Subject: Tethered inspection ROV for survey work

Hello,

We inspect dams, quay walls, ship hulls and offshore structures, and need a tethered inspection ROV. Our pilots look straight up under hulls and along sloping faces, so the vehicle must hold still at any roll or pitch. It must keep control of all its motions if one thruster stops. It works in salt water down to 500 m and should make 2.5 knots ahead.

It carries a camera, lights and a scanning sonar. It also needs a gripper that opens to 90 mm and holds with 70 N at full depth. Clients bring housed instruments of up to 12 kg, weighed in air, and we want to fit them without rebuilding the vehicle.

We'd like 70 kg in air, without those instruments. It has to pass a 750 mm square hatch and be no more than 1.2 m long with its tools on. It is launched from small boats on a single hook, so allow for a 3 g snatch. Thruster seals must be changeable on board with hand tools.

Our surface unit gives 300 V DC, up to 11.5 A and 3.3 kW. The tether is 500 m long and 16 mm thick, with four 1.2 mm² cores, two 0.2 mm² cores and one single-mode fibre. Both stay as they are.

We expect to take ten vehicles a year. This is a premium tool: a lost day at sea costs us more than a dearer part, though we won't pay for show.

The builder is a typical subsea equipment firm, with its own machining, fabrication and assembly. Moulding, casting, printing, composites, coating and electronics suppliers are within reach.

Regards,
Survey operations

**Design reasoning**

**What the jobs ask for**

Three demands shape the vehicle: any attitude, 500 m, and a fixed supply at the end of a long tether. At 500 m the sea presses with 1,025 × 9.81 × 500 = 5.0 MPa. The lift case is 3 g with instruments aboard. The hatch sets the section, so the frame is 655 mm wide.

**No upright of its own**

The usual ROV has foam on top and weight below. With 81 kg and 50 mm between the centres of buoyancy and mass, it rights itself with 81 × 9.81 × 0.05 = 40 N m. Holding it on its side would take about 35 N from each of eight thrusters, all the time. I bring the two centres together instead, so the foam is split: 31.2 litres above the pod and 18.3 litres as the floor. The remaining offset is estimated at 3 mm, which costs about 2 N a thruster.

The foam is closed-cell PVC of 360 kg/m³ that crushes at 9 MPa or more. Ten pockets take four leaves each, steel or foam. Twenty steel leaves, 5.8 kg in all, balance the bare vehicle. Foam leaves replace them when instruments come aboard.

**Eight thrusters, and where they point**

Six thrusters are the least that control six motions, and then none may fail. Eight leave two combinations of thrust that cancel out, and every thruster takes part in at least one. Any seven therefore still control everything.

Four lie level, 30° off the long axis. At 45° they would give 71% of their thrust ahead instead of 87%, and speed ahead is a target. The other four lean 45° at the corners and blow up and inward through bores in the top float.

Each motor drives its 104 mm propeller directly with 1.6 N m at 4,500 rpm, about 750 W. If 60% reaches the water, static thrust is (2 × 1,025 × 0.0085 × 450²)^⅓ = 150 N. At the 2.6 N m peak it is about 250 N. The front bearing, a 608, takes thrust ahead and can bear about 340 N axially, a quarter of its static rating.

A level thruster stands on a 40 × 6 mm leg, 115 mm above its foot: 250 × 115 / 1,600 = 18 MPa. Two M6 bolts pass through a solid PVC core bonded into the deck, because foam can't bear bolts.

**Oil inside the thrusters**

A dry motor would put 50 bar across a spinning shaft seal. I fill the thruster with oil instead. A spring, piston and rolling diaphragm in the vented nose hold the oil 0.2 to 0.45 bar above the sea. Two lip seals rated for 1.5 bar then suffice. The piston's 16 mm stroke gives 12 ml for leakage and temperature, and a pin through the nose shows what is left.

**Frame and hook**

Two six-sided rings, four posts and two side rails of 25 mm 316 stainless tube are TIG welded. The hook's bail is welded to a 10 mm cross beam over the pod. With instruments and their foam the vehicle weighs 81 + 12 − 6 + 3 = 90 kg. At 3 g each half of the beam carries 1,324 N on a 273 mm lever. Where 20 mm holes lighten the 50 mm section, that gives 93 MPa, and about 100 MPa farther out, where the beam is shallower. Yield is about 205 MPa.

The bail's welds set these sizes. A 12 mm bail on a beam 40 mm deep would reach an estimated 195 MPa there with 86 kg, which is close to yield. The bail is therefore 16 mm thick and the beam 50 mm deep. That strengthens the beam by (50 / 40)² = 1.56 and the bail by more, so the welds see at most 195 × 90 / 86 / 1.56 = 131 MPa. This leaves a margin of 1.5 on top of the 3 g. Welded aluminium yields at about 115 MPa and would leave none. A thicker aluminium frame would save mass, and I give that up for slim, tough members.

A welded frame strays by up to 3 mm. The skid lugs therefore stand 3.5 mm clear of the base float, its tabs have 12 mm holes for M6 screws, and the pod arms and skid lugs are tapped after welding.

**One pod, plugged round its waist**

Fourteen connectors in the end caps would need 50 mm for their plugs and more for the cables' bends, and the upper ring leaves at most 55 mm there. They sit in a centre section instead, with a plain can on each side. The cans are 6061-T6, 160 mm outside with 5 mm walls, and 4 mm where the acetal clamps sit in a shallow groove. Taken as 4 mm throughout, the stress is 2 × 5 × 79² / (79² − 75²) = 101 MPa, against about 240 MPa. The groove's shoulders hold the pod lengthwise, since acetal creeps and loses its grip.

**Power after 500 m of cable**

Each pair of cores has 14.6 Ω there and back. At 3.3 kW it carries 5.5 A and loses 80 V, so 220 V and 2.4 kW arrive. Each pair feeds one drive board with four thruster drives, and the controller caps their sum. A converter that accepts 180 to 375 V makes 24 V for about 110 W of camera, lamps, sonar, gripper and logic.

Commands, video and sonar share the fibre. Most thruster cables run along the rails, posts and rings under ties. The tether's pull goes into an eye welded to the stern, and a clamp holds its end in front of the socket.

**A gripper that holds without power**

A ball screw would need a brake, so I use a greased M8 screw that locks itself. A gear motor's 1.5 N m gives about 1,700 N on the rod. At 500 m the sea pushes back on the 12 mm rod with 570 N. The links then leave 80 N at the tips with the jaws shut, which is the worst position.

The screw's 1,700 N would be about twice the usual axial limit of a 6201 bearing, and it reaches 2,400 N if grease lowers the friction from about 0.16 to 0.1. A double-row 3201 bears that both ways: 0.66 × 2,400 = 1,600 N against a static rating of 5,600 N. It is 5.9 mm wider, so the nose reaches farther into the tube and the motor's mount is shorter. The long tube lies back over the deck, so only the head adds to the length.

**Making ten a year**

Nothing here repays a mould. Plates are laser-cut flat, tubes are bent or sawn and coped, and floats and plastic plates are routed. Housings are turned and hard-anodised, and propellers are milled from acetal. Motors, drives, seals, bearings, connectors, camera, lamps and sonar are bought.

**Building and servicing**

The frame comes first, then the pod from below, the base float, gripper, level thrusters and camera bar. The top float is lowered over the bail, and the upper thrusters slide through its 134 mm bores. Cables and sonar come last. For a seal change the nut, propeller, drive pin and three tail screws come out, and the tail slides off with both seals. The upper thrusters are drawn out of their bores first, because the foam hides their tail screws.

**Against the brief**

- Any attitude: to be tested in a trim tank. With 5.5 kg (in water) of instruments on the deck instead of steel leaves in the top float, the vehicle rights itself with about 5.5 × 9.81 × 0.42 = 23 N m. Holding it on its side then takes about 20 N from each thruster.
- Control with one thruster stopped: met by the layout.
- 500 m: to be tested under pressure. Salt water: to be tested; 0.6 kg of zinc should guard frame and pod for 2,700 hours.
- Camera, lights and sonar: met, one camera, two lamps and one scanning sonar.
- 2.5 knots: to be tested. Drag is about 300 N for a drag area of 0.35 m², and the level thrusters give at most about 390 N at rest on the power that arrives, less if the lower voltage slows their motors. Thrust falls under way, and the tether adds drag: both have to be worked out before release, and the propellers changed if they fall short.
- Gripper opening: met, 100 mm. Grip: to be tested, 80 N calculated without friction in seal and pins. Below 70 N, the motor's 1 A limit has to rise.
- Instruments of 12 kg: missed. They can be carried, but must bring their own power and recording, since the pod's two spare ports are blanked and not wired. These need sockets wired for 24 V and data, a control board laid out again with two more fused outputs, and fibre multiplexers that have a channel free. Up to 5.5 kg in water takes the place of the steel leaves. Solid steel of 12 kg weighs 10.4 kg in water and would sink the vehicle, so eight one-litre foam blocks come in the box. One is strapped to the instrument for each 0.66 kg beyond the 5.5 kg.
- Mass of 70 kg: missed. It displaces 80.2 litres and floats 1.3 kg light, so it weighs 81 kg. An aluminium frame with less foam would be lighter but bulkier: would you accept 81 kg?
- Hatch: met, 655 mm wide and 667 mm high over the sonar guard. Length: met, about 1,070 mm from jaws to tether eye.
- 3 g lift: to be tested. With instruments and their foam aboard I calculate about 100 MPa in the beam and at most 131 MPa at the bail's welds, against a yield of about 205 MPa. The upper ring isn't in these sums. If the posts let its tube turn, it sees 1,324 × 178 × 292 / 470 / 614 = 238 MPa between them, past yield. The whole frame has to be worked out before release, and the ring's 1.5 mm wall thickened if need be; then a proof lift has to confirm it.
- Seal change on board: to be tested. Hand tools do the mechanical work, and the tool kit holds a hand-worked vacuum pump for refilling the oil. One draw to 0.15 bar leaves about 0.15 × 60 / 1.3 = 7 ml of air in the 60 ml or so of oil room at the spring's 1.3 bar, and the piston at mid-stroke makes up only 6 ml. The pump therefore draws again over the oil. The air left by the first draw fills 0.15 × 60 = 9 ml on deck, and the second should leave 0.15 × 9 / 1.3 = 1 ml of it. A trial has to show that it draws out enough air.
- Surface unit and tether: missed as set. Two boards capped at 5.75 A can draw 2 × 5.75 × 300 = 3,450 W, so the caps must come down to 5.5 A, converter included. The earth needs one of the 0.2 mm² cores, whose fault current has to be worked out. The unit's output must also float and have an insulation monitor, which the brief doesn't say. This must be confirmed before power-up; otherwise a monitor that cuts the 300 V has to go between unit and tether, behind an isolating supply if the output doesn't float.
- Price: not costed.

Three more weak spots remain. The pod can't be opened in place, because the upper ring stands in the way of its cans: the camera bar has to come out, and the pod has to be unclamped and lowered first. Only friction holds the gripper tube lengthwise, so its clamps need retightening until the tube gets a shoulder at one of them, like the pod's. The thrusters have no water probes, so the surface insulation monitor has to find a leak.

The model that follows doesn't have the wired spare ports, the foam blocks, the lower current caps or the gripper tube's shoulder yet. Its release waits for them, for the open sums, and for your answers about the mass and the surface unit's 300 V output.

design.py (build123d, millimetres) builds the pieces and their assembly, and ends with product, the parts list, where each made piece names the folder of its shop programs. Its other words: bodies: what moves as one, the first standing still; joins: how the copies of a body hold; joints: a tree, each at 0 in the pose drawn; stops: copies that meet at the end of a range; loops: pins that close a linkage; couples: gears, screws, belts and cables; order: each copy with the way it comes from, and how far; show: about six seconds of the product at work; yearly: how many are made in a year; spec: the ratings, loads, sizes and flows of such a product; drives: what moves each axis; tools: tool points with their payload; balances: it walks, flies, swims or balances; harnesses: wires and cables with their ends, holds and runs, cut to length. Part 1 of 4:

FILE: design.py
"""Eight-thruster inspection ROV for 500 m. Bow toward -x, port side toward -y, runners on z = 0."""
from math import atan2, cos, degrees, hypot, radians, sin, sqrt, tan

from build123d import *


# ---- Frame
LENGTH, WIDTH = 840, 655
TUBE_D, TUBE_WALL, DRAIN_D = 25, 1.5, 5
RAIL_WALL = 1  # 55 MPa when the vehicle is carried by its two rails
COPE_D, COPE_BACK = 25.2, 6  # fish mouth of a tube's end, and how far its ears stop short of the other tube's axis
DRAIN_FROM_END = 40  # the frame floods
RING_DRAIN_X = 160  # between beam and post, where a lift bends the ring least
BEND_R, CORNER_ANGLE = 115, 75
RING_LOW, RING_HIGH, RAIL_Z, POST_X = 81, 480, 381, 235
RING_Y = (WIDTH - TUBE_D) / 2
CORNER_Y = RING_Y - BEND_R
BOW_X = (LENGTH - TUBE_D) / 2 - BEND_R  # centre of the bow's bend
CORNER_X = BOW_X - CORNER_Y / tan(radians(CORNER_ANGLE))
THIN, THICK = 3, 5  # stainless sheet
FRAME_PLAY = 3  # how far the bent and welded frame may stray, ISO 13920 B
FLOAT_GAP = FRAME_PLAY + 0.5
TAB_Y, TAB_W, TAB_ROOT, TAB_BACK, TAB_SCREW, RIB_FROM, RIB_H = 280, 54, 30, 11, 16, 8, 18
LUG_W, LUG_DROP, LUG_TIP_R, LUG_ANGLE = 30, 32.5, 11, 6
LUG_T, LUG_THREAD, LUG_ROOM = 6, 8, (14, 15)  # a skid's M8 bolts run on into holes in the float
EYE_D, EYE_REACH, EYE_W, EYE_TIP_R, EYE_T = 10, 28, 32, 13, 10  # a snatch of 3 g, 2400 N, gives 15 MPa astern and 80 MPa sideways
GUSSET_X, GUSSET_W = 355, 160
BEAM_X, BEAM_T, BEAM_LOW, BEAM_END, BEAM_TOP, BEAM_DEPTH = 57, 10, 484, 512, 581, 50  # 100 MPa with 90 kg at 3 g
BEAM_CROWN_Y, BEAM_HAUNCH_Y = 70, 245
BEAM_HOLES, BEAM_HOLE_PITCH = (20, 19, 18, 17, 16), 28  # lightening holes, from the crown down each haunch
ARM_Y, ARM_W, ARM_T, ARM_X = 100, 26, 8, 256
BAIL_D, BAIL_HALF, BAIL_FOOT, BAIL_KNEE, BAIL_LEAN, BAIL_R = 16, 42, 542, 600, 36, 24  # at most 131 MPa at its welds
BAIL_X = -BEAM_X - (BEAM_T + BAIL_D) / 2
BAR_X, BAR_Z, BAR_BOLT, BAR_PLATE, BAR_PLATE_T = -272, 305, 21, (30, 58), 8
SHIM_T, SHIMS = 1, 2  # at each end of the bar; more or fewer take up the frame's width
BAR_TAB = BAR_PLATE_T + SHIMS * SHIM_T
BAR_HALF = RING_Y - TUBE_D / 2 - THIN - BAR_TAB

# ---- Floats and what is screwed to them
RUNNER_T, BASE_TOP, BASE_INSET, BOW_FLAT_X = 10, 67, 2, 402
KEEL_Y, SIDE_KEEL_Y, TUNNEL_H, TUNNEL_R = 28, 275, 16, 16
DECK_T = BASE_TOP - RUNNER_T - TUNNEL_H
KEEL_RUNNER = (790, 50)
RUNNER_SCREW_X, RUNNER_SCREW_Y, KEEL_SCREW_X = (-265, -90, 90, 265), 289, (-300, 0, 300)
FENDER, FENDER_Z = (40, 54), 37
DECK_POCKET = [(22, 135), (88, 135), (116, 250), (36, 250)]  # flat-bottomed
DECK_POCKET_DEPTH = 28
DECK_MOUNTS = [(-317, 150), (-205, 97), (0, 97), (205, 97), (345, 140)]  # M6 inserts for tools, on both sides
FOAM_GRADE = "closed-cell PVC buoyancy foam, 360 kg/m3, rated for 550 m, crushing at 9 MPa or more"  # the sea presses with 5 MPa
FLOAT_Z, FLOAT_H, FLOAT_OUTSET, FLOAT_EDGE_R = RING_HIGH + TUBE_D / 2 + THICK, 100, 5, (6, 12)
FLOAT_TOP = FLOAT_Z + FLOAT_H
FLOAT_BORE, FLOAT_BOLT_X, BOLT_WELL, SLEEVE_D = 134, 297, (26, 20), 16
POD_CHANNEL, CHANNEL_STEPS, SADDLE_POCKET = (-372, 354), [(136, 41), (100, 62)], (28, 152, 41)  # from and to; width and depth, which sets the lift; length, width and depth
BEAM_SLOT_W, BEAM_SLOTS = BEAM_T + 2 * FLOAT_GAP, [(500, 35), (410, 52), (320, 70), (230, 87)]  # length and depth of their steps
BEAM_NOTCH, BAIL_SLOT = (13, 17), (BAIL_D + 3, 2 * BAIL_HALF + BAIL_D + 10)
PLATE, PLATE_SCREWS, WEIGHT, WEIGHT_POCKET = (205, 47, 6), 175, (195, 38, 5), 20
STACK, TRIM = 4, (0, 0, 3, 3, 4)  # leaves in a pocket, and the steel ones: low bow, low aft, high bow, high aft, stern; foam packers fill the rest
PLATE_HIGH, PLATE_LOW = (143, 539), (120, 38)  # x and z of the side plates' middles
INSERT_D, INSERT_L, INSERT_FLANGE = 14, 25, (23, 4)
SEAT_D, SEAT_SCREW_R, COVER_X, COVER_HOLE = 112, 46, 228, 16
SONAR_X, SONAR_D, SONAR_H, SONAR_WELL, SONAR_SCREW_Y, SONAR_LEAD = -317, 54, 43, 70, 18, (-13, 12, 6)
HOOP_D, HOOP_R, HOOP_H, GUARD_BORE = 6, 43, 64, 72
PILOT_D = 3.5  # for 5 mm coarse screws in the foam

# ---- Thruster: z runs from the nose to the duct's end
BODY_D, SPIGOT_D, FIT, END_PLAY = 56, 48, 0.06, 0.2
NOSE_R, NOSE_WELL, CAP_END, COLLAR_Z, HOUSING_Z, TAIL_Z, TAIL_END = 26, 6.6, 32, 35, 62, 198, 222
NOSE_FLAT, NOSE_CONE, VENT_D, VENT_R, VENTS = 28, 8, 2.5, 8, 8
NOSE_SEAM_Z, SEAM = 23.5, (0.8, 0.4)  # a seam's width and depth
CAP_SPIGOT, CAP_BORE, CAP_FLOOR, NOSE_SCREW_R, NOSE_SCREW_Z = 42, 33, 8, 24, 14
DIAPHRAGM_Z, DIAPHRAGM_T, DIAPHRAGM_FOLD, CHAMBER_D, CHAMBER_END = 41, 0.5, 26, 35, 69  # oil room and its compensator
BEAD, BEAD_GROOVE = (2, 2), (3, 1.7)  # width and height: the diaphragm's rim is squeezed by 15 %
PISTON_D, PISTON_L, PISTON_Z, PISTON_HEAD, PISTON_BOSS = 28, 14, 34, 4, 11  # in the middle of 16 mm of stroke, 12 ml
STOP_Z, STOP_T, STOP_SEAT, STOP_HOLES = 42.5, 2, 36.6, (2, 13.5, 8)  # the empty end of the stroke; its oil holes' size, circle and number
SPRING_D, SPRING_WIRE, SPRING_COILS, SPRING_FREE, SPRING_Z = 22, 1.6, 6, 46, 6  # 16 to 34 N: the oil stands 0.2 to 0.45 bar above the sea
SPRING_L = PISTON_Z - PISTON_HEAD - SPRING_Z
TELLTALE, TELLTALE_OUT = (5, 50), 19
FILL_Z, FILL_SEAT_R, FILL_THREAD, FILL_WELL = 54, 25, 5, 10
SOCKET_Z, SOCKET_SEAT_R, BOOT_D, SOCKET_L, BOOT_L = 50, 26, 20, 28, 38
SOCKET_FLATS = (18, 3, 6)  # across, from the seat, and wide
WIRE_SLOT_W, WIRE_SLOT_R, WIRE_SLOT_ARC = 4.4, 15, 70  # the stator's leads find it when they are set by eye
STATOR_LEADS, SOCKET_LEADS = 165, 50  # both reach out of the collar's mouth, the stator's before it enters the housing
COLLAR_THREAD, COLLAR_THREAD_Z = (46, 1), (72, 80)  # M46 x 1
FRONT_BEARING, FRONT_BEARING_Z, SHAFT_ROOM = (8, 22, 7), 73, 1.5  # 608
REAR_BEARING, REAR_BEARING_Z = (10, 26, 8), 184  # 6000
SHAFT_SEAL, SHAFT_SEAL_Z = (10, 22, 6), 206  # two pressure seals in tandem, with grease between them
TRACK_D, TRACK_CHROME = 9.86, 0.05  # their track is hard-chromed to 9.96 and 65 HRC
STACK_Z, STACK_L, WINDING_L, STATOR_BORE, AIR_GAP, ROTOR_BORE = 95, 80, 7, 27, 0.5, 12
TAIL_SCREW_Z, TAIL_D, TAIL_MOUTH, STRUT_Z, STRUT_D, STRUT_L = 193.5, 44, 14, 214, 6.5, 40
STRUT_SINK, STRUT_TAP = 5, 11  # a strut's shank stands in a close socket, which keeps bending off its thread: 37 MPa at peak thrust
STRUT_SEAT_R = TAIL_D / 2 - STRUT_SINK
DUCT_Z, DUCT_END, DUCT_D, DUCT_BORE = 198, 259, 124, 106
PROP_Z, PROP_D, PROP_PITCH, BLADES, PROP_BORE = 224, 104, 95, 7, 8
HUB_D, HUB_L, BOSS_D, BOSS_L = 36, 18, 24, 7
BLADE_PLAN = [(17, -19), (35, -20), (52, -13), (52, 26), (35, 17), (17, 19)]  # radius and angle round a blade
DRIVE_PIN, DRIVE_PIN_Z = (3, 20), 228
CRADLE_T, CRADLE_L, CRADLE_WRAP, CRADLE_Z = 2, 78, 130, 126
BAND_W, BAND_T, BAND_OFFSET = 9, 0.7, 31
LOWER_X, LOWER_Y, LOWER_Z, LOWER_SPLAY, LOWER_BOOT = 210, 198, 187, 30, 155
UPPER_OUT, UPPER_Z, UPPER_LEAN, UPPER_BOOT = 95, 394, 45, 45  # the nose, outward from the centre of a ring's corner
FOOT_D, FOOT_BOLT, LEG_W, LEG_T = 62, 20, 40, 6
CORE_D, CORE_HOLE = 60, 60.2
LEG_H = LOWER_Z - BODY_D / 2 - CRADLE_T - BASE_TOP - THICK
SMALL_GROOVE, LARGE_GROOVE = (2.65, 1.55), (3.65, 2.35)  # width and depth for O-ring cords 2 and 3, ISO 3601
COLLAR_GROOVE_Z, TAIL_GROOVE_Z, LEAD_IN = 65, 186, 20
TAIL_RELIEF, POD_RELIEF, GRIP_RELIEF = (49.2, 7), (152.6, 10), (52.2, 9)  # bore and depth of a tube's mouth, wider than its O-rings

# ---- Pod: z runs from its middle toward an end
POD_Z, POD_D, POD_BORE, POD_SEAT, CENTRE_BORE = 448, 160, 150, 151, 120
CENTRE_HALF, CAN_L, POD_SPIGOT, POD_CAP_T, POD_CAP_FLOOR, POD_SCREW_IN = 70, 258, 26, 12, 16, 7
POD_GROOVES = (13, 19.5)  # from the spigot's shoulder
CENTRE_RECESS, RECESS_END, RECESS_RAMP, CENTRE_TAP, ANODE_TAP = 134, 74, 12, 8.2, 7.2
POD_CAP_BORE, POD_CAP_TAP = 129, 7.7
PRY_NOTCH, NOTCH_BREAK = (12, 2), 0.3  # two in each end of a can, and how far the mill breaks their edges
CAP_SPOT = (35, 0.5)  # seal face of a cap's plug
CAN_END = CENTRE_HALF + CAN_L
PORT_X, PORT_DIPS, PORT_THREAD, PORT_SEAT_R, PORT_SPOT = (-48, -16, 16, 48), (22, 52), (14, 1.5), 78.5, 25
PLUG_D, PLUG_L, STUB_L, FLANGE_H, PORT_STEM = 22, 42, 10, 8, 16
POWER_THREAD, SIGNAL_THREAD = (14, 1), (12, 1)  # no plug for 24 V fits a socket for 300 V
TETHER_X, TETHER_THREAD, TETHER_DROP = 40, (20, 1.5), 104
TETHER_CLAMP, TETHER_BORE, TETHER_FLARE = (50, 17, 16), 15.4, 3  # width, height and bolts; shut, it squeezes the 16 mm tether's sheath and spares its fibre
ELBOW_D, ELBOW_REACH = 24, 18  # the tether's socket looks straight into the clamp's bore
ANODE, ANODE_WEB, ANODE_X, KEEL_SPOT = (30, 12), 6, (-40, 0), 32
GRIP_ANODE_D, GRIP_ANODE_Z, BAR_ANODE, BAR_ANODE_SCREW = 24, 35, (25, 120, 25), 35
BOND_X, BOND_ON_BEAM, BOND_BOOT = -32, (260, 491), (9, 7, 27)  # the boot's diameter, and its ends from the screw; it can be inspected from below
INLET_THREAD, INLET_STEM, INLET_H = (10, 1), 10, 12  # potted penetrators
CLAMP_X, CLAMP_W, CLAMP_T, CLAMP_EAR, CLAMP_GAP = 270, 20, 8, 14, 1
CLAMP_SEAT_W, CLAMP_SEAT_DEPTH = 22, 1  # turned in each can: its shoulders hold the pod lengthwise
TRAY_T, TRAY_END, TRAY_EAR, TRAY_SCREW, TRAY_DOWEL, DOWEL = 3, 298, (5, 21), (63, 16), (66, -5), (3, 12)
TRAY_X = CENTRE_HALF + POD_SPIGOT
SINK_Y, SINK_H, SINK_GAP, SINK_LEAD = 59, 23, 0.2, (10, 3)  # the drives' heat goes by the tray's greased rails into the can
PROBE, PROBE_R, COMPASS, COMPASS_SCREW, SENSOR_T = (20, 9), 65.5, (12, 10, 24), 10, 4
EARTH_R, EARTH_APART, EARTH_WASHER, EARTH_LUG = 65, 16, (4.3, 8, 0.5), 0.8
TRAY_NOTCH, STANDOFF_H, BOARD_T, BOARD_HOLE_IN = 12, 12, 1.6, 5
DRIVE_BOARD, DRIVE_BOARD_X = (176, 112), 206
CONTROL_BOARD, CONTROL_BOARD_X = (130, 108), 205
MODULE, MODULE_SCREW, MODULE_AT = (46, 42), 18, [(-2, 24), (48, 24), (48, -24), (-2, -24)]  # on the drive board
MODULE_H, MODULE_GAP = 12, 3  # shoulders on a module's pins hold its earthed case off the board's 300 V copper
DRIVE_STANDOFF_H = MODULE_H + MODULE_GAP
PIN_ROW, PIN_PITCH = 17, 2.54
MODULE_PINS = [  # x, y, hole and pad: plus, U, V, W and minus; then the link's six and two address bits
    *[(x, PIN_ROW, 1.3, 2.4) for x in (-16, -2 * PIN_PITCH, 0, 2 * PIN_PITCH, 16)], *[(PIN_PITCH * (k - 3.25), -PIN_ROW, 0.9, 1.5) for k in range(8)]]
INSULATOR, INSULATOR_X = (102, 96, 0.5), 23
MOTOR_PLUG_Y, AUX_PLUG_Y, DRIVE_LINK_X = (35.5, 16.5, -16.5, -35.5), 22, -44
DRIVE_LINK = ["LINK24", "GND", "CAN_H", "CAN_L", "ENABLE", "BANK"]
CONTROL_PLUGS = {  # reference, x, y and nets from pin 1
    "supply": ("J1", -40, 28, ["IN24", "GND"]),
    "drives 1": ("J2", -56, -7, [*DRIVE_LINK[:5], "GND"]),
    "drives 2": ("J3", -40, 10, [*DRIVE_LINK[:5], "+3V3"]),
    "lamp1": ("J4", -56, 39, ["LAMP1+", "LAMP1-"]),
    "lamp2": ("J5", -56, -38, ["LAMP2+", "LAMP2-"]),
    "camera": ("J6", -56, 14, ["CAM24", "GND", "RS485_A", "RS485_B", "VIDEO_P", "VIDEO_N"]),
    "sonar": ("J7", -56, -25, ["SONAR24", "GND", "SONAR_A", "SONAR_B"]),
    "gripper": ("J8", -56, 29, ["GRIP1", "GRIP2"]),
    "multiplexer": ("J9", -40, -13, ["MUX24", "GND", "RS485_A", "RS485_B", "SONAR_A", "SONAR_B", "VIDEO_P", "VIDEO_N"]),
    "depth": ("J10", -40, -33, ["+3V3", "GND", "SDA", "SCL"]),
    "leak 1": ("J12", 18, -32, ["LEAK", "GND"]),
    "leak 2": ("J13", 30, -32, ["LEAK", "GND"]),
    "compass": ("J14", 47, -28, ["+3V3", "GND", "SDA", "SCL"]),
}
CONVERTER, CONVERTER_AT = (90, 54, 22), (229, -30)
MUX, MUX_AT, MUX_SIGNALS, MUX_FIBRE = (90, 50, 20), (229, 30), (-26, -8, 20), (-45, -16, 12)

# ---- Camera and lamps
CAMERA_X, CAMERA_Z, CAMERA_D, CAMERA_L, CAMERA_BEZEL, DOME_R, CAMERA_WRAP = -324, 218, 110, 165, (124, 12), 52, 80
LAMP_Y, LAMP_DIP, LAMP_D, LAMP_NECK, LAMP_FRONT, LAMP_BACK = 235, 12, 68, 36, 78, 28
LAMP_CRADLE_L, LAMP_BAND, LAMP_SEAMS, LAMP_BEZEL = 46, 17, (47, 64), (48, 54, 4)

# ---- Gripper: z runs forward from the collar's face, y is up
GRIP_X, GRIP_Z, GRIP_D, GRIP_WALL, GRIP_SEAT, GRIP_NECK = -440, 117, 56, 3, 51, 42
GRIP_COLLAR, GRIP_NECK_END, GRIP_TUBE_Z, GRIP_TUBE_L, GRIP_SPIGOT, GRIP_CAP_L = -16, -60, -68, 530, 26, 22
GRIP_SCREW_IN, GRIP_GROOVE = 6, 13  # from the spigot's shoulder
THRUST_BEARING, THRUST_Z = (12, 32, 15.9), GRIP_TUBE_Z - GRIP_SPIGOT - 5.9  # 3201, double-row: it bears 2400 N both ways
MOUNT_L, MOUNT_FLANGE, MOUNT_SCREW_R, MOUNT_WELL, SET_SCREW_Z = 24.1, (49, 5), 21.5, 4.6, -111
GEAR_MOTOR_D, GEARBOX_L, MOTOR_L, MOTOR_SHAFT, MOTOR_BOSS, MOTOR_PCD = 36, 39.5, 57, (8, 20), (22, 2.5), 28
LEAD_THREAD, LEAD_Z, LEAD_HUB = (8, 1.25), (-73, -45), (17, 18.1)  # M8, self-locking, packed with MoS2 grease like the rod's bore
LOCK_THREAD, LOCK_Z, LOCK_NUT = (10, 1), (-83.5, -77), (16, 5)  # the nut clamps the bearing and bears the grip
ROD_D, ROD_L, ROD_NUT_L, ROD_SEAL, ROD_FLATS = 12, 79, 26, (12, 20, 5), (10, 3)
CARRIER_W, CARRIER_T, CARRIER_L, CARRIER_SCREWS = 42, 8, 64, [(x, y) for x in (-16, 16) for y in (-4.2, 4.2)]
CHEEK_W, CHEEK_FLARE = 16, (38, 48)  # a cheek is narrow between the links, and widens round the pivots
JAW_T, JAW_PIVOT, JAW_EAR, JAW_L, JAW_PLAY = 16, (12, 52), (22, 6), 130, 0.1
JAW_HOLES, JAW_HOLE_D = [(21, 35), (26, 55), (24, 75)], 4
JAW_BUSH = (12, 15)  # keeps the steel pivot off the aluminium
JAW_ANGLE, JAW_OPEN = 17, 24  # as drawn, and widest, from shut
LINK_L, LINK_W, LINK_T, CROSSHEAD, CROSSHEAD_PIN = 38, 13, 5, (42, 14), 15  # 500 N in each of four links at the stall, and 17 MPa in its bushes
PIVOT_D, PIVOT_L, LINK_PIN_D, LINK_PIN_L, LINK_BUSH_D, BUSH_FLANGE = 10, 35, 6, 30, 8, (12, 1)
CARRIER_H = PIVOT_L - 2 * JAW_PLAY
GRIP_CLAMP_X, GRIP_CLAMP_BOLT, GRIP_CLAMP_W = (-348, -142), 37, 96
GRIP_STRAP_EAR, GRIP_STRAP_SLOPE, GRIP_STRAP_WELL = 12, 33, 13

EDGE_BREAK = 0.5  # on turned edges that a hand meets
COARSE = {3: 0.5, 4: 0.7, 5: 0.8, 6: 1, 8: 1.25, 10: 1.5}  # ISO 261
CLEAR = {3: 3.4, 4: 4.5, 5: 5.5, 6: 6.6, 8: 9}  # ISO 273
WASHER, PIVOT_WASHER, LINK_WASHER = (6.4, 12, 1.6), (8.4, 16, 1.6), (5.3, 10, 1)  # ISO 7089
TAB_WASHER = (6.6, 22, 2)  # ISO 7094
SUNK = {3: 6.72, 4: 8.96, 6: 13.44}  # heads of ISO 10642
UP = (Align.CENTER, Align.CENTER, Align.MIN)
DOWN = (Align.CENTER, Align.CENTER, Align.MAX)
SIDES = (-1, 1)
CORNERS = [(fore, side) for fore in SIDES for side in SIDES]


# ---- Sketches and cutters that many pieces share
def polar(r, angle):
    return r * cos(radians(angle)), r * sin(radians(angle))


def outline(points, plane=Plane.XY):
    """A polygon through (u, v); a third number rounds that corner."""
    with BuildSketch() as sketch:
        with BuildLine():
            Polyline(*[p[:2] for p in points], close=True)
        make_face()
        for u, v, r in [p for p in points if len(p) == 3]:
            fillet(sketch.vertices().sort_by_distance((u, v, 0))[0], r)
    return plane * sketch.sketch


def profile(*points):
    """Half the section of a turned piece, through (diameter, z)."""
    return outline([(p[0] / 2, *p[1:]) for p in points], Plane.XZ)


def groove(bore, z, size):
    """An O-ring's groove in a spigot, from z upward."""
    width, depth = size
    return [(bore - FIT, z), (bore - 2 * depth, z), (bore - 2 * depth, z + width), (bore - FIT, z + width)]


def seam(d, z):
    """A fine groove round a body, from z upward."""
    width, depth = SEAM
    return [(d, z), (d - 2 * depth, z), (d - 2 * depth, z + width), (d, z + width)]


def broken_rim(d, start, end):
    """A collar from start upward to end, with both edges broken."""
    return [(d - 2 * EDGE_BREAK, start), (d, start + EDGE_BREAK), (d, end - EDGE_BREAK), (d - 2 * EDGE_BREAK, end)]


def mouth(bore, relief, z=0, way=1):
    """A tube's open end at z, inward. The O-rings pass the screw holes slack, and are squeezed by the cone behind them."""
    wide, depth = relief
    return [(d, z + way * along) for d, along in ((wide + 0.8, 0), (wide, 0.4), (wide, depth), (bore, depth + (wide - bore) / 2 / tan(radians(LEAD_IN))))]


def screw_land(bore, relief, z=0, way=1):
    """The step of a spigot that fills a tube's mouth, from its shoulder at z."""
    wide, depth = relief
    return [(d, z + way * along) for d, along in ((wide - 0.1, 0), (wide - 0.1, depth - 0.2), (bore - FIT, depth + 0.8))]


def plan(outset=0):
    """The six-sided plan of rings and floats, so far outside the rings' centre line."""
    r = BEND_R + outset
    bow = BOW_X + r / sin(radians(CORNER_ANGLE))
    x, y = CORNER_X + r * tan(radians(CORNER_ANGLE / 2)), RING_Y + outset
    return [(-x, -y, r), (-bow, 0, r), (-x, y, r), (x, y, r), (bow, 0, r), (x, -y, r)]


def tapped(d, depth):
    """A blind tapped hole below z = 0, with its core drilled two pitches further."""
    core, deep = round(d - COARSE[d], 1), depth + 2 * COARSE[d]
    with BuildPart() as hole:
        revolve(profile((0, 1), (d, 1), (d, -depth), (core, -depth), (core, -deep), (0, -deep - core / 2 / tan(radians(70)))), Axis.Z)
    return hole.part


def radial(r, z, count, start=0):
    """Places round the z axis that face outward."""
    return [Rot(0, 0, start + k * 360 / count) * Pos(r, 0, z) * Rot(0, 90, 0) for k in range(count)]


def bolt_circle(r, z, count, start=0):
    return [Pos(*polar(r, start + k * 360 / count), z) for k in range(count)]


def frame(origin, x_dir, z_dir):
    return Plane(origin, x_dir, z_dir).location


def each(frames, *places):
    return [at * place for at in frames for place in places]


def point(at, x=0, y=0, z=0):
    return list((at * Pos(x, y, z)).position)


def way(at, x=0, y=0, z=0):
    return list(Vector(point(at, x, y, z)) - at.position)


FLIP = Rot(180, 0, 0)


# ---- Where the units lie. A thruster's +x points away from its cradle.
def lower_thruster(fore, side):
    axis = Vector(*polar(1, -fore * side * LOWER_SPLAY), 0)
    return frame(Vector(fore * LOWER_X, side * LOWER_Y, LOWER_Z) - axis * CRADLE_Z, (0, 0, 1), axis)


def upper_thruster(fore, side):
    out, (rise, lean) = Vector(fore, side, 0).normalized(), polar(1, UPPER_LEAN)
    nose = Vector(fore * CORNER_X, side * CORNER_Y, UPPER_Z) + out * UPPER_OUT
    return frame(nose, -out * rise - Vector(0, 0, lean), -out * lean + Vector(0, 0, rise))


def jaw_ear(angle):
    across, ahead = polar(hypot(*JAW_EAR), degrees(atan2(JAW_EAR[1], JAW_EAR[0])) - angle)
    return JAW_PIVOT[0] + across, JAW_PIVOT[1] + ahead


def crosshead_z(angle):
    across, ahead = jaw_ear(angle)
    return ahead - sqrt(LINK_L**2 - (across - CROSSHEAD_PIN) ** 2)


def board_holes(size):
    return [(a * (size[0] / 2 - BOARD_HOLE_IN), b * (size[1] / 2 - BOARD_HOLE_IN)) for a, b in CORNERS]


LOWER = [lower_thruster(*c) for c in CORNERS]
UPPER = [upper_thruster(*c) for c in CORNERS]
THRUSTERS = LOWER + UPPER
NOSES = [at * Rot(0, 0, -side * LOWER_BOOT) for at, (fore, side) in zip(LOWER, CORNERS)]
NOSES += [at * Rot(0, 0, -fore * side * UPPER_BOOT) for at, (fore, side) in zip(UPPER, CORNERS)]
SOCKET_SEAT = radial(SOCKET_SEAT_R, SOCKET_Z, 1)[0]
FILL_SEAT = radial(FILL_SEAT_R, FILL_Z, 1, 180)[0]
BOOTS = each(NOSES, SOCKET_SEAT * Pos(0, 0, SOCKET_L))
NOSE_SCREWS = each(bolt_circle(NOSE_SCREW_R, 0, 3, 60), FLIP)
NOSE_VENTS = bolt_circle(VENT_R, 0, VENTS, 180 / VENTS)
STRUT_SEATS = radial(STRUT_SEAT_R, STRUT_Z, 3)
RIGHT_HANDED, LEFT_HANDED = (0, 3, 5, 6), (1, 2, 4, 7)
FEET = [Pos(fore * LOWER_X, side * LOWER_Y, BASE_TOP) * Rot(0, 0, -fore * side * LOWER_SPLAY) for fore, side in CORNERS]
RING_VENTS = [frame((POST_X, side * WIDTH / 2, 0), (1, 0, 0), (0, side, 0)) for side in SIDES]
ENDS = [Rot(0, 0, 180), Rot(0, 0, 0)]  # bow, stern
POD_HALVES = each(ENDS, frame((0, 0, POD_Z), (0, 1, 0), (1, 0, 0)))
PORT_SEATS = [radial(PORT_SEAT_R, x, 1, 270 + side * (90 - dip))[0] for dip in PORT_DIPS for side in SIDES for x in PORT_X]
PORT_USES = ["T1", "T5", "T7", "T3", "T2", "T6", "T8", "T4", "lamp1", "gripper", "camera", "depth", "lamp2", "sonar", "aux1", "aux2"]
PORTS = dict(zip(PORT_USES, each(POD_HALVES[1:], *PORT_SEATS)))
POWER_PORTS, SIGNAL_PORTS = PORT_USES[:8], ["lamp1", "gripper", "camera", "lamp2", "sonar"]
TETHER_SEAT, *ANODE_SEATS = [radial(PORT_SEAT_R, x, 1, 270)[0] for x in (TETHER_X, *ANODE_X)]
TETHER_PORT = POD_HALVES[1] * TETHER_SEAT
TETHER_OUTLET = Pos(-ELBOW_REACH, 0, TETHER_DROP - PORT_SEAT_R) * Rot(0, -90, 0)
TETHER_HOLD = POD_HALVES[1] * Pos(0, -TETHER_DROP, CLAMP_X + CLAMP_W / 2) * FLIP
TETHER_SCREWS = [Pos(CLAMP_X, side * TETHER_CLAMP[2], POD_Z - TETHER_DROP - TETHER_CLAMP[1]) * FLIP for side in SIDES]
BOND_SEAT = radial(PORT_SEAT_R, BOND_X, 1)[0]
BOND_PORT = POD_HALVES[1] * BOND_SEAT
GUSSET = Pos(0, 0, RING_HIGH - LUG_T / 2)
BAR_ANODE_SEAT = Pos(GUSSET_X + BAR_ANODE[0] / 2, 0) * FLIP
BAR_ANODE_HOLES = [Pos(0, side * BAR_ANODE_SCREW) for side in SIDES]
STRAP_SCREWS = [Pos(fore * CLAMP_X, side * ARM_Y, POD_Z - CLAMP_EAR) * FLIP for fore, side in CORNERS]
TRAYS = each(ENDS, Pos(0, 0, POD_Z))
TRAY_SCREWS, TRAY_DOWELS = ([Pos(side * x, y, TRAY_X) for side in SIDES] for x, y in (TRAY_SCREW, TRAY_DOWEL))
PROBE_SEAT = Pos(0, -PROBE_R, TRAY_X)
COMPASS_SCREWS = [Pos(side * COMPASS_SCREW, EARTH_R, TRAY_X) for side in SIDES]
CENTRE_FACES = [Rot(0, 180, 0), Pos()]  # bow, stern
EARTH_SEAT = Pos(0, EARTH_R, TRAY_X)
EARTH_SEATS = [EARTH_SEAT, Rot(0, 0, -EARTH_APART) * EARTH_SEAT]  # tether, frame
EARTHS = each(POD_HALVES[1:], *EARTH_SEATS) + [frame((BEAM_T / 2 - BEAM_X, *BOND_ON_BEAM), (0, -1, 0), (1, 0, 0))]
BOND_TAIL = Pos(BOND_BOOT[2], 0, BOND_BOOT[0] / 2) * Rot(0, 90, 0)
DRIVE_BOARDS = each(TRAYS, Pos(DRIVE_BOARD_X, 0, -TRAY_T / 2 - DRIVE_STANDOFF_H) * FLIP)
MODULES = [Pos(x, y) * Rot(0, 0, 180 * (y < 0)) for x, y in MODULE_AT]
MODULE_SCREWS = [Pos(DRIVE_BOARD_X + x + end * MODULE_SCREW, -y, TRAY_T / 2 - 0.1) for x, y in MODULE_AT for end in SIDES]
CONTROLLER = TRAYS[0] * Pos(CONTROL_BOARD_X, 0, TRAY_T / 2 + STANDOFF_H)
DRIVE_POSTS, CONTROL_POSTS = (each(boards, *[Pos(*p) for p in board_holes(size)]) for boards, size in ((DRIVE_BOARDS, DRIVE_BOARD), ([CONTROLLER], CONTROL_BOARD)))
UNIT_SCREWS = [(x + end * (size[0] / 2 + 5), y) for size, (x, y) in ((CONVERTER, CONVERTER_AT), (MUX, MUX_AT)) for end in SIDES]
HIGH_PLATES = [frame((fore * PLATE_HIGH[0], side * (RING_Y + FLOAT_OUTSET), PLATE_HIGH[1]), (1, 0, 0), (0, side, 0)) for fore, side in CORNERS]
LOW_PLATES = [frame((fore * PLATE_LOW[0], side * (RING_Y - BASE_INSET), PLATE_LOW[1]), (1, 0, 0), (0, side, 0)) for fore, side in CORNERS]
STERN_PLATES = [Pos((CORNER_X + BOW_X) / 2, side * CORNER_Y / 2, PLATE_HIGH[1]) * Rot(0, 0, side * (90 - CORNER_ANGLE)) * frame((BEND_R + FLOAT_OUTSET, 0, 0), (0, 1, 0), (1, 0, 0))
                for side in SIDES]  # their weights balance the bow's tools
PLATES = LOW_PLATES + HIGH_PLATES + STERN_PLATES
LEAVES = each(PLATES, *[Pos(0, 0, k * WEIGHT[2] - WEIGHT_POCKET) for k in range(STACK)])
STEEL_LEAVES = [k for k in range(len(LEAVES)) if k % STACK < TRIM[k // (2 * STACK)]]
LIGHT_LEAVES = [k for k in range(len(LEAVES)) if k not in STEEL_LEAVES]
PLATE_HOLES = [Pos(end * PLATE_SCREWS / 2, 0) for end in SIDES]
TABS = [Pos(fore * CORNER_X, side * TAB_Y, BASE_TOP) * Rot(0, 0, side * 90) for side in SIDES for fore in (-1, 0, 1)]
TAB_HOLES = [Pos(0, side * TAB_SCREW) for side in SIDES]
TAB_SCREWS = each(TABS, *TAB_HOLES)
LUGS = [Pos(fore * CORNER_X, side * CORNER_Y, RING_LOW - TUBE_D / 2) * Rot(0, 0, 90 + side * (90 - fore * LUG_ANGLE)) * Pos(0, BASE_INSET - BEND_R - FLOAT_GAP) * Rot(90, 0, 0)
        for side in SIDES for fore in (-1, 0, 1)]
LUG_BOLTS = each(LUGS, Pos(0, -LUG_DROP, -FLOAT_GAP))
RUNNER_SCREWS = [(x, side * RUNNER_SCREW_Y) for side in SIDES for x in RUNNER_SCREW_X] + [(x, 0) for x in KEEL_SCREW_X]
BOW_FACE = frame((-BOW_FLAT_X, 0, FENDER_Z), (0, -1, 0), (-1, 0, 0))
FLOAT_BOLTS = [Pos(fore * FLOAT_BOLT_X, side * ARM_Y, FLOAT_TOP) for fore, side in CORNERS]
SONAR_SEAT, COVER_SEAT = Pos(SONAR_X, 0, FLOAT_TOP), Pos(COVER_X, 0, FLOAT_TOP)
SEAT_SCREWS = bolt_circle(SEAT_SCREW_R, 0, 4)
BAR = Pos(BAR_X, 0, BAR_Z)
BAR_ENDS = [BAR * frame((0, side * BAR_HALF, 0), (1, 0, 0), (0, side, 0)) for side in SIDES]
CAMERA = frame((CAMERA_X, 0, CAMERA_Z), (0, 0, -1), (-1, 0, 0))
CAMERA_SEAT = CAMERA * Pos(0, 0, CAMERA_X - BAR_X)
LAMPS = [BAR * Rot(0, -LAMP_DIP, 0) * frame((0, side * LAMP_Y, (TUBE_D + LAMP_NECK) / 2 + CRADLE_T), (0, 0, 1), (-1, 0, 0)) for side in SIDES]
RED_PLUGS = each(LAMPS, Pos(0, 0, -LAMP_BACK) * FLIP) + [CAMERA * Pos(0, 0, -CAMERA_L) * FLIP]
GRIPPER = frame((GRIP_X, 0, GRIP_Z), (0, -1, 0), (-1, 0, 0))
GRIP_TAIL = GRIPPER * Pos(0, 0, GRIP_TUBE_Z - GRIP_TUBE_L)
GRIP_INLET = GRIP_TAIL * Pos(0, 0, -GRIP_CAP_L) * FLIP
GRIP_MOTOR = GRIPPER * Pos(0, 0, THRUST_Z - MOUNT_L)
GRIP_ANODE = Pos(0, -CARRIER_H / 2, GRIP_ANODE_Z) * Rot(90, 0, 0)
ANODES = each(POD_HALVES[1:], *ANODE_SEATS)
GRIP_CLAMPS = [frame((x - CLAMP_W / 2, 0, GRIP_Z), (0, 1, 0), (1, 0, 0)) for x in GRIP_CLAMP_X]
GRIP_BOLTS = [Pos(x, side * GRIP_CLAMP_BOLT, BASE_TOP) for x in GRIP_CLAMP_X for side in SIDES]
STRAP_WELLS = [Pos(side * GRIP_CLAMP_BOLT, GRIP_STRAP_EAR, CLAMP_W / 2) * Rot(-90, 0, 0) for side in SIDES]
FOOT_BOLTS = each(FEET, *[Pos(0, side * FOOT_BOLT) for side in SIDES])
DECK_INSERTS = GRIP_BOLTS + [Pos(x, side * y, BASE_TOP) for x, y in DECK_MOUNTS for side in SIDES]
BASE_INSERTS = DECK_INSERTS + each(each(LOW_PLATES, *PLATE_HOLES), Pos(0, 0, -WEIGHT_POCKET))
TOP_INSERTS = each([SONAR_SEAT], *SEAT_SCREWS) + each(each(HIGH_PLATES + STERN_PLATES, *PLATE_HOLES), Pos(0, 0, -WEIGHT_POCKET))
PALM = Pos(GRIP_X, 0, GRIP_Z) * Rot(0, 0, 90)  # the jaws' plane: y forward, z up
CROSSHEAD_Z, EAR = crosshead_z(JAW_ANGLE), jaw_ear(JAW_ANGLE)
CROSSHEAD_BACK = crosshead_z(JAW_OPEN) - CARRIER_T  # it meets the carrier with the jaws wide open
ROD_END = CROSSHEAD_Z - CROSSHEAD_BACK + ROD_FLATS[1]
PIVOTS = [PALM * Pos(side * JAW_PIVOT[0], JAW_PIVOT[1]) for side in SIDES]
JAWS = [at * Rot(0, 90 - side * 90, 0) * Rot(0, 0, -JAW_ANGLE) for at, side in zip(PIVOTS, SIDES)]
LINK_PAIRS = [PALM * frame((side * CROSSHEAD_PIN, CROSSHEAD_Z, 0), (side * (EAR[0] - CROSSHEAD_PIN), EAR[1] - CROSSHEAD_Z, 0), (0, 0, 1)) for side in SIDES]
LINKS = each(LINK_PAIRS, Pos(0, 0, JAW_T / 2), FLIP * Pos(0, 0, JAW_T / 2))
LINK_PINS = each(LINK_PAIRS, *[Pos(x, 0, -LINK_PIN_L / 2) for x in (0, LINK_L)])


# ---- Frame
def make_ring_half():
    with BuildPart() as ring:
        with BuildLine() as path:
            FilletPolyline((0, -RING_Y), *[p[:2] for p in plan()[:2:-1]], (0, RING_Y), radius=BEND_R)
        with BuildSketch(Plane.YZ):
            with Locations((-RING_Y, 0)):
                Circle(TUBE_D / 2)
                Circle(TUBE_D / 2 - TUBE_WALL, mode=Mode.SUBTRACT)
        sweep(path=path.wire())
        with Locations(*[(RING_DRAIN_X, side * RING_Y) for side in SIDES]):
            Cylinder(DRAIN_D / 2, 2 * TUBE_D, mode=Mode.SUBTRACT)
        with Locations(*RING_VENTS):
            Hole(DRAIN_D / 2, TUBE_D / 2)
    return ring.part


def frame_tube(length, coped_span=None, wall=TUBE_WALL):
    with BuildPart() as tube:
        with BuildSketch(Plane.YZ):
            Circle(TUBE_D / 2)
            Circle(TUBE_D / 2 - wall, mode=Mode.SUBTRACT)
        extrude(amount=length / 2, both=True)
        if coped_span:
            with GridLocations(coped_span, 0, 2, 1):
                Cylinder(COPE_D / 2, 2 * TUBE_D, mode=Mode.SUBTRACT)
        with GridLocations(length - 2 * DRAIN_FROM_END, 0, 2, 1):
            Cylinder(DRAIN_D / 2, TUBE_D, align=UP, mode=Mode.SUBTRACT)
    return tube.part


def make_post():
    return frame_tube(RING_HIGH - RING_LOW - 2 * COPE_BACK, RING_HIGH - RING_LOW)


def make_side_rail():
    return frame_tube(2 * (POST_X - COPE_BACK), 2 * POST_X, RAIL_WALL)


def make_camera_bar():
    return frame_tube(2 * BAR_HALF)


def make_float_tab():
    """Its wide holes take up the frame's play. Its root is curved to fit the ring's corners."""
    reach = RING_Y - TAB_Y - sqrt((TUBE_D / 2) ** 2 - (RING_LOW - BASE_TOP - THIN) ** 2)
    half = [(reach + 1, TAB_ROOT / 2), (TAB_BACK, TAB_W / 2, 8), (-TAB_BACK, TAB_W / 2, 10)]
    with BuildPart() as tab:
        extrude(outline(half + [(x, -y, *r) for x, y, *r in half[::-1]]), THIN, dir=(0, 0, 1))
        with Locations((CORNER_Y - TAB_Y, 0)):
            Cylinder(TAB_Y - CORNER_Y + reach, THIN, align=UP, mode=Mode.INTERSECT)
        with Locations(*TAB_HOLES):
            Hole(6 / 2 + FRAME_PLAY)
    return tab.part


def make_tab_rib():
    ring = RING_Y - TAB_Y, RING_LOW - BASE_TOP
    with BuildPart() as rib:
        extrude(outline([(RIB_FROM, THIN), (ring[0], THIN), (ring[0], RIB_H), (ring[0] - TUBE_D / 2 - THIN, RIB_H), (RIB_FROM, THIN + 2)]), THIN, dir=(0, 0, 1))
        with Locations(ring):
            Hole(COPE_D / 2)
    return rib.part


def make_skid_lug():
    with BuildPart() as lug:
        with BuildSketch():
            Polygon((-LUG_W / 2, 0), (-LUG_TIP_R, -LUG_DROP), (LUG_TIP_R, -LUG_DROP), (LUG_W / 2, 0), align=None)
            with Locations((0, -LUG_DROP)):
                Circle(LUG_TIP_R)
                Circle(LUG_THREAD / 2, mode=Mode.SUBTRACT)
        extrude(amount=LUG_T)
    return lug.part


def make_tether_eye():
    """The tether's cable grip is shackled here. The plate stands in the line of pull, and is welded half round the ring."""
    with BuildPart() as eye:
        with BuildSketch():
            Polygon((0, -EYE_W / 2), (EYE_REACH, -EYE_TIP_R), (EYE_REACH, EYE_TIP_R), (0, EYE_W / 2), align=None)
            with Locations((EYE_REACH, 0)):
                Circle(EYE_TIP_R)
                Circle(EYE_D / 2, mode=Mode.SUBTRACT)
            Circle(COPE_D / 2, mode=Mode.SUBTRACT)
        extrude(amount=EYE_T)
    return eye.part


def make_stern_gusset():
    """It fills the ring's bend ahead of the tether's eye, spreads the pull along the tube, and carries the frame's anode."""
    with BuildPart() as gusset:
        extrude(outline(plan(-COPE_D / 2)), LUG_T, dir=(0, 0, 1))
        with Locations((GUSSET_X, 0)):
            Box(LENGTH, GUSSET_W, LUG_T, align=(Align.MIN, Align.CENTER, Align.MIN), mode=Mode.INTERSECT)
        with Locations(*each([BAR_ANODE_SEAT], *BAR_ANODE_HOLES)):
            Hole(6 / 2)
    return gusset.part


def beam(thickness):
    """It arches over the pod, from side to side of the upper ring. Its holes lie on the neutral line, inside the float and clear of the bail's welds."""
    half = [(BEAM_CROWN_Y, BEAM_TOP - BEAM_DEPTH, 60), (BEAM_HAUNCH_Y, BEAM_LOW), (RING_Y + 3, BEAM_LOW), (RING_Y + 3, BEAM_END, 3), (BEAM_HAUNCH_Y, BEAM_END), (BEAM_CROWN_Y, BEAM_TOP)]
    edge = [(y, z - POD_Z, *r) for y, z, *r in half]
    crown = BEAM_TOP - BEAM_DEPTH / 2
    fall = (crown - (BEAM_LOW + BEAM_END) / 2) * BEAM_HOLE_PITCH / (BEAM_HAUNCH_Y - BEAM_CROWN_Y)
    holes = [(BEAM_HOLE_PITCH / 2, crown, BEAM_HOLES[0]), *[(BEAM_CROWN_Y + k * BEAM_HOLE_PITCH, crown - k * fall, d) for k, d in enumerate(BEAM_HOLES)]]
    with BuildPart() as arch:
        extrude(outline(edge + [(-y, *rest) for y, *rest in edge[::-1]]), thickness, dir=(0, 0, 1))
        with Locations(*[(side * RING_Y, RING_HIGH - POD_Z) for side in SIDES]):
            Hole(COPE_D / 2)
        for y, z, d in holes:
            with Locations(*[(side * y, z - POD_Z) for side in SIDES]):
                Hole(d / 2)
    return arch.part


def make_cross_beam():
    arch = beam(BEAM_T)
    with BuildPart() as lifting:
        add(arch)
        with Locations((-BOND_ON_BEAM[0], BOND_ON_BEAM[1] - POD_Z)):
            Hole(4 / 2)
    return lifting.part


def make_tie_beam():
    return beam(THIN)


def make_pod_arm():
    """Its slanted end butts on the shoulder of the upper ring."""
    ring, (slant, square) = BEND_R - sqrt((TUBE_D / 2) ** 2 - (FLOAT_Z - ARM_T - RING_HIGH) ** 2), polar(1, CORNER_ANGLE)
    butt = [(BOW_X - CLAMP_X + (ring - (ARM_Y + y) * slant) / square, y) for y in (-ARM_W / 2, ARM_W / 2)]
    with BuildPart() as arm:
        extrude(outline([*butt, (ARM_X - CLAMP_X, ARM_W / 2, 5), (ARM_X - CLAMP_X, -ARM_W / 2, 5)]), ARM_T, dir=(0, 0, 1))
        Hole(6 / 2)
        with Locations((FLOAT_BOLT_X - CLAMP_X, 0)):
            Hole(8 / 2)
    return arm.part


def make_lifting_bail():
    knee = BAIL_KNEE - BAIL_FOOT
    with BuildPart() as bail:
        with BuildLine(Plane.YZ) as path:
            FilletPolyline((-BAIL_HALF, 0), (-BAIL_HALF, knee), (0, knee + BAIL_HALF / tan(radians(BAIL_LEAN))), (BAIL_HALF, knee), (BAIL_HALF, 0), radius=BAIL_R)
        with BuildSketch():
            with Locations((0, -BAIL_HALF)):
                Circle(BAIL_D / 2)
        sweep(path=path.wire())
    return bail.part


def make_thruster_web():
    """Hangs an upper cradle from a corner of the ring: x along the thruster, y away from it."""
    ring = polar(hypot(BEND_R - UPPER_OUT, RING_HIGH - UPPER_Z), UPPER_LEAN + degrees(atan2(BEND_R - UPPER_OUT, RING_HIGH - UPPER_Z)))
    back, near, far = BODY_D / 2 + CRADLE_T, CRADLE_Z - LEG_W / 2, CRADLE_Z + LEG_W / 2
    edge = [(near, back), (far, back), (far, back + 12, 5), (ring[0] + 36, 62, 20), (ring[0] + 12, ring[1] + 5), ring, (ring[0] - 5, ring[1] - 16, 2), (near, back + 6, 3)]
    with BuildPart() as web:
        extrude(outline(edge), THICK, dir=(0, 0, 1))
        with Locations(ring):
            Hole(COPE_D / 2 + 0.05)
    return web.part


def cradle(d, length, wrap):
    """Rolled sheet on the -x side of a round body."""
    with BuildPart() as shell:
        with BuildSketch(Plane.XZ.rotated((0, 0, 180 - wrap / 2))):
            with Locations(((d + CRADLE_T) / 2, 0)):
                Rectangle(CRADLE_T, length)
        revolve(axis=Axis.Z, revolution_arc=wrap)
    return shell.part


def make_thruster_cradle():
    return cradle(BODY_D, CRADLE_L, CRADLE_WRAP)


def make_lamp_cradle():
    return cradle(LAMP_NECK, LAMP_CRADLE_L, CRADLE_WRAP)


def make_camera_cradle():
    return cradle(CAMERA_D, CRADLE_L, CAMERA_WRAP)


def foot_disc(d, thickness):
    with BuildPart() as disc:
        Cylinder(d / 2, thickness, align=UP)
        with GridLocations(0, 2 * FOOT_BOLT, 1, 2):
            Hole(CLEAR[6] / 2)
    return disc.part


def make_foot_core():
    """Solid, and bonded through the deck. It bears a pedestal's bolts, and hands the 36 N m of peak thrust to the foam as 0.3 MPa of shear."""
    return foot_disc(CORE_D, DECK_T)


def make_backing_plate():
    return foot_disc(FOOT_D, THIN)


def make_pedestal_foot():
    disc = foot_disc(FOOT_D, THICK)
    with BuildPart() as foot:
        add(disc)
        with GridLocations(*polar(2 * FOOT_BOLT, 30), 2, 2):
            Hole(DRAIN_D / 2)
    return foot.part


def make_pedestal_leg():
    with BuildPart() as blade:
        with BuildSketch():
            Rectangle(LEG_W, LEG_H, align=(Align.CENTER, Align.MIN))
        extrude(amount=LEG_T)
    return blade.part


def make_post_tab():
    reach = -BAR_X - POST_X + 6
    with BuildPart() as tab:
        with BuildSketch():
            with Locations(((reach - BAR_PLATE[0] / 2) / 2, 0)):
                RectangleRounded(reach + BAR_PLATE[0] / 2, BAR_PLATE[1], 5)
            with GridLocations(0, 2 * BAR_BOLT, 1, 2):
                SlotCenterToCenter(10, CLEAR[6], mode=Mode.SUBTRACT)  # the bar's tilt is set here
        extrude(amount=THIN)
    return tab.part


def bar_end(thickness, hole):
    with BuildPart() as plate:
        with BuildSketch():
            RectangleRounded(*BAR_PLATE, 6)
        extrude(amount=thickness)
        with GridLocations(0, 2 * BAR_BOLT, 1, 2):
            Hole(hole / 2)
    return plate.part


def make_bar_plate():
    return bar_end(BAR_PLATE_T, 6)


def make_bar_shim():
    return bar_end(SHIM_T, CLEAR[6])


def make_camera_web():
    drop = BAR_Z - CAMERA_Z - CAMERA_D / 2 - CRADLE_T
    with BuildPart() as web:
        extrude(outline([(-LEG_W / 2, -drop), (LEG_W / 2, -drop), (LEG_W / 2, -2, 3), (-LEG_W / 2, -2, 3)]), THICK, dir=(0, 0, 1))
        Hole(COPE_D / 2)
    return web.part


# ---- Floats, in the product's frame
def weight_pocket():
    with BuildPart() as pocket:
        with BuildSketch():
            RectangleRounded(WEIGHT[0] + 2, WEIGHT[1] + 2, 7)
        extrude(amount=WEIGHT_POCKET, both=True)
    return pocket.part


def tunnel(side):
    """The section of the hollow between two keels: (y, z)."""
    low, high = RUNNER_T, RUNNER_T + TUNNEL_H
    return [(side * KEEL_Y, low), (side * (KEEL_Y + TUNNEL_H), high, TUNNEL_R), (side * (SIDE_KEEL_Y - TUNNEL_H), high, TUNNEL_R), (side * SIDE_KEEL_Y, low)]

def make_base_float():
    with BuildPart() as base:
        extrude(outline(plan(-BASE_INSET), Plane.XY.offset(RUNNER_T)), BASE_TOP - RUNNER_T, dir=(0, 0, 1))
        with Locations(BOW_FACE):
            Box(200, 200, 20, align=UP, mode=Mode.SUBTRACT)
        for side in SIDES:
            extrude(outline(tunnel(side), Plane.YZ), LENGTH / 2, both=True, mode=Mode.SUBTRACT)
        for fore, side in CORNERS:
            extrude(outline([(fore * x, side * y, 12) for x, y in DECK_POCKET], Plane.XY.offset(BASE_TOP)), DECK_POCKET_DEPTH, dir=(0, 0, -1), mode=Mode.SUBTRACT)
        with Locations(*FEET):
            Hole(CORE_HOLE / 2)
        with Locations(*LUG_BOLTS):
            Hole(LUG_ROOM[0] / 2, LUG_ROOM[1])
        pocket = weight_pocket()
        with Locations(*LOW_PLATES):
            add(pocket, mode=Mode.SUBTRACT)
        with Locations(*BASE_INSERTS, *TAB_SCREWS):
            Cylinder(INSERT_D / 2, INSERT_L, align=DOWN, mode=Mode.SUBTRACT)
        with Locations(*TAB_SCREWS):
            Cylinder(INSERT_FLANGE[0] / 2, INSERT_FLANGE[1], align=DOWN, mode=Mode.SUBTRACT)
        with Locations(BOW_FACE, *[Pos(x, y, RUNNER_T) * FLIP for x, y in RUNNER_SCREWS]):
            Cylinder(PILOT_D / 2, 33, align=DOWN, mode=Mode.SUBTRACT)
    return base.part


def top_float_slab():
    """The top float before its slanted bores are cut."""
    underside = Plane.XY.offset(FLOAT_Z)
    with BuildPart() as slab:
        extrude(outline(plan(FLOAT_OUTSET), underside), FLOAT_H, dir=(0, 0, 1))
        fillet(slab.edges().group_by(Axis.Z)[0], FLOAT_EDGE_R[0])
        fillet(slab.edges().group_by(Axis.Z)[-1], FLOAT_EDGE_R[1])
        for width, depth in CHANNEL_STEPS:
            with BuildSketch(underside):
                with Locations((sum(POD_CHANNEL) / 2, 0)):
                    RectangleRounded(POD_CHANNEL[1] - POD_CHANNEL[0], width, 12)
            extrude(amount=depth, mode=Mode.SUBTRACT)
        with BuildSketch(underside):
            with GridLocations(2 * CLAMP_X, 0, 2, 1):
                RectangleRounded(*SADDLE_POCKET[:2], 9)
        extrude(amount=SADDLE_POCKET[2], mode=Mode.SUBTRACT)
        for length, depth in BEAM_SLOTS:
            with BuildSketch(underside):
                with GridLocations(2 * BEAM_X, 0, 2, 1):
                    SlotOverall(length, BEAM_SLOT_W, rotation=90)
            extrude(amount=depth, mode=Mode.SUBTRACT)
        with BuildSketch(underside):
            with GridLocations(2 * BEAM_X, 0, 2, 1):
                Rectangle(BEAM_NOTCH[0], WIDTH)
        extrude(amount=BEAM_NOTCH[1], mode=Mode.SUBTRACT)
        with BuildSketch(underside):
            with Locations((BAIL_X, 0)):
                SlotOverall(BAIL_SLOT[1], BAIL_SLOT[0], rotation=90)
            with Locations((SONAR_X, 0)):
                Circle(SONAR_WELL / 2)
        extrude(amount=FLOAT_H, mode=Mode.SUBTRACT)
        with Locations(*FLOAT_BOLTS):
            CounterBoreHole(SLEEVE_D / 2, BOLT_WELL[0] / 2, BOLT_WELL[1])
        pocket = weight_pocket()
        with Locations(*HIGH_PLATES, *STERN_PLATES):
            add(pocket, mode=Mode.SUBTRACT)
        with Locations(*TOP_INSERTS):
            Cylinder(INSERT_D / 2, INSERT_L, align=DOWN, mode=Mode.SUBTRACT)
        with Locations(*each([COVER_SEAT], *SEAT_SCREWS)):
            Cylinder(PILOT_D / 2, 28, align=DOWN, mode=Mode.SUBTRACT)
    return slab.part


def make_top_float():
    slab = top_float_slab()
    with BuildPart() as top:
        add(slab)
        with Locations(*UPPER):
            Cylinder(FLOAT_BORE / 2, 400, align=UP, mode=Mode.SUBTRACT)
    return top.part


def make_float_insert():
    d = INSERT_D - 0.1
    with BuildPart() as insert:
        revolve(profile((6, -INSERT_L), (d - 1, -INSERT_L), (d, 0.5 - INSERT_L), (d, 0), (6, 0)), Axis.Z)
    return insert.part


def make_tab_insert():
    """A tab is clamped on its flange, not on foam: with 2 kN in each screw, friction holds over four times the lower thrusters' peak."""
    body, (flange, thick) = make_float_insert(), INSERT_FLANGE
    with BuildPart() as insert:
        add(body)
        Cylinder((flange - 0.1) / 2, thick, align=DOWN)
        Hole(6 / 2)
    return insert.part


def make_float_sleeve():
    with BuildPart() as sleeve:
        Cylinder(15 / 2, FLOAT_H - BOLT_WELL[1], align=DOWN)
        Hole(CLEAR[8] / 2)
    return sleeve.part


def make_side_plate():
    with BuildPart() as plate:
        with BuildSketch():
            RectangleRounded(*PLATE[:2], 4)
        extrude(amount=PLATE[2])
        with Locations(*each([Pos(0, 0, PLATE[2])], *PLATE_HOLES)):
            CounterSinkHole(CLEAR[6] / 2, SUNK[6] / 2, counter_sink_angle=90)
    return plate.part


def make_trim_weight():
    with BuildPart() as weight:
        with BuildSketch():
            RectangleRounded(*WEIGHT[:2], 7)
        extrude(amount=WEIGHT[2])
        with Locations(*PLATE_HOLES):
            Hole(CLEAR[6] / 2)
    return weight.part


def make_side_runner():
    with BuildPart() as runner:
        extrude(outline(plan(-BASE_INSET)), RUNNER_T, dir=(0, 0, 1))
        with Locations((0, SIDE_KEEL_Y)):
            Box(2 * (CORNER_X + 76), 60, 40, align=(Align.CENTER, Align.MIN, Align.CENTER), mode=Mode.INTERSECT)
        with Locations(*[Pos(x, RUNNER_SCREW_Y) * FLIP for x in RUNNER_SCREW_X]):
            CounterSinkHole(CLEAR[5] / 2, 6, counter_sink_angle=90)
    return runner.part


def make_keel_runner():
    with BuildPart() as runner:
        with BuildSketch():
            RectangleRounded(*KEEL_RUNNER, 8)
        extrude(amount=RUNNER_T)
        with Locations(*[Pos(x, 0) * FLIP for x in KEEL_SCREW_X]):
            CounterSinkHole(CLEAR[5] / 2, 6, counter_sink_angle=90)
    return runner.part


def make_bow_fender():
    with BuildPart() as fender:
        with BuildSketch():
            RectangleRounded(*FENDER, 6)
        extrude(amount=RUNNER_T)
        with Locations((0, 0, RUNNER_T)):
            CounterSinkHole(CLEAR[5] / 2, 6, counter_sink_angle=90)
    return fender.part


def make_seat_cover():
    with BuildPart() as cover:
        Cylinder(SEAT_D / 2, THICK, align=UP)
        Hole(COVER_HOLE / 2)
        with Locations(*each([Pos(0, 0, THICK)], *SEAT_SCREWS)):
            CounterSinkHole(CLEAR[5] / 2, 5, counter_sink_angle=90)
    return cover.part


def make_sonar_seat():
    with BuildPart() as seat:
        Cylinder(SEAT_D / 2, THICK, align=UP)
        with Locations((SONAR_LEAD[0], 0)):
            Hole(SONAR_LEAD[1] / 2 + 5)
        with GridLocations(0, 2 * SONAR_SCREW_Y, 1, 2):
            Hole(CLEAR[4] / 2)
        with Locations(*SEAT_SCREWS):
            Hole(CLEAR[6] / 2)
    return seat.part


def make_guard_ring():
    with BuildPart() as ring:
        Cylinder(SEAT_D / 2, THICK, align=UP)
        Hole(GUARD_BORE / 2)
        with PolarLocations(HOOP_R, 4, 45):
            Hole(HOOP_D / 2 + 0.1)
        with Locations(*each([Pos(0, 0, THICK)], *SEAT_SCREWS)):
            CounterSinkHole(CLEAR[6] / 2, SUNK[6] / 2, counter_sink_angle=90)
    return ring.part


def hoop(height):
    leg = height - HOOP_R - HOOP_D / 2
    with BuildPart() as rod:
        with BuildLine(Plane.XZ) as path:
            Line((-HOOP_R, 0), (-HOOP_R, leg))
            ThreePointArc((-HOOP_R, leg), (0, leg + HOOP_R), (HOOP_R, leg))
            Line((HOOP_R, leg), (HOOP_R, 0))
        with BuildSketch():
            with Locations((-HOOP_R, 0)):
                Circle(HOOP_D / 2)
        sweep(path=path.wire())
    return rod.part


def make_outer_hoop():
    return hoop(HOOP_H)


def make_inner_hoop():
    return hoop(HOOP_H - HOOP_D)
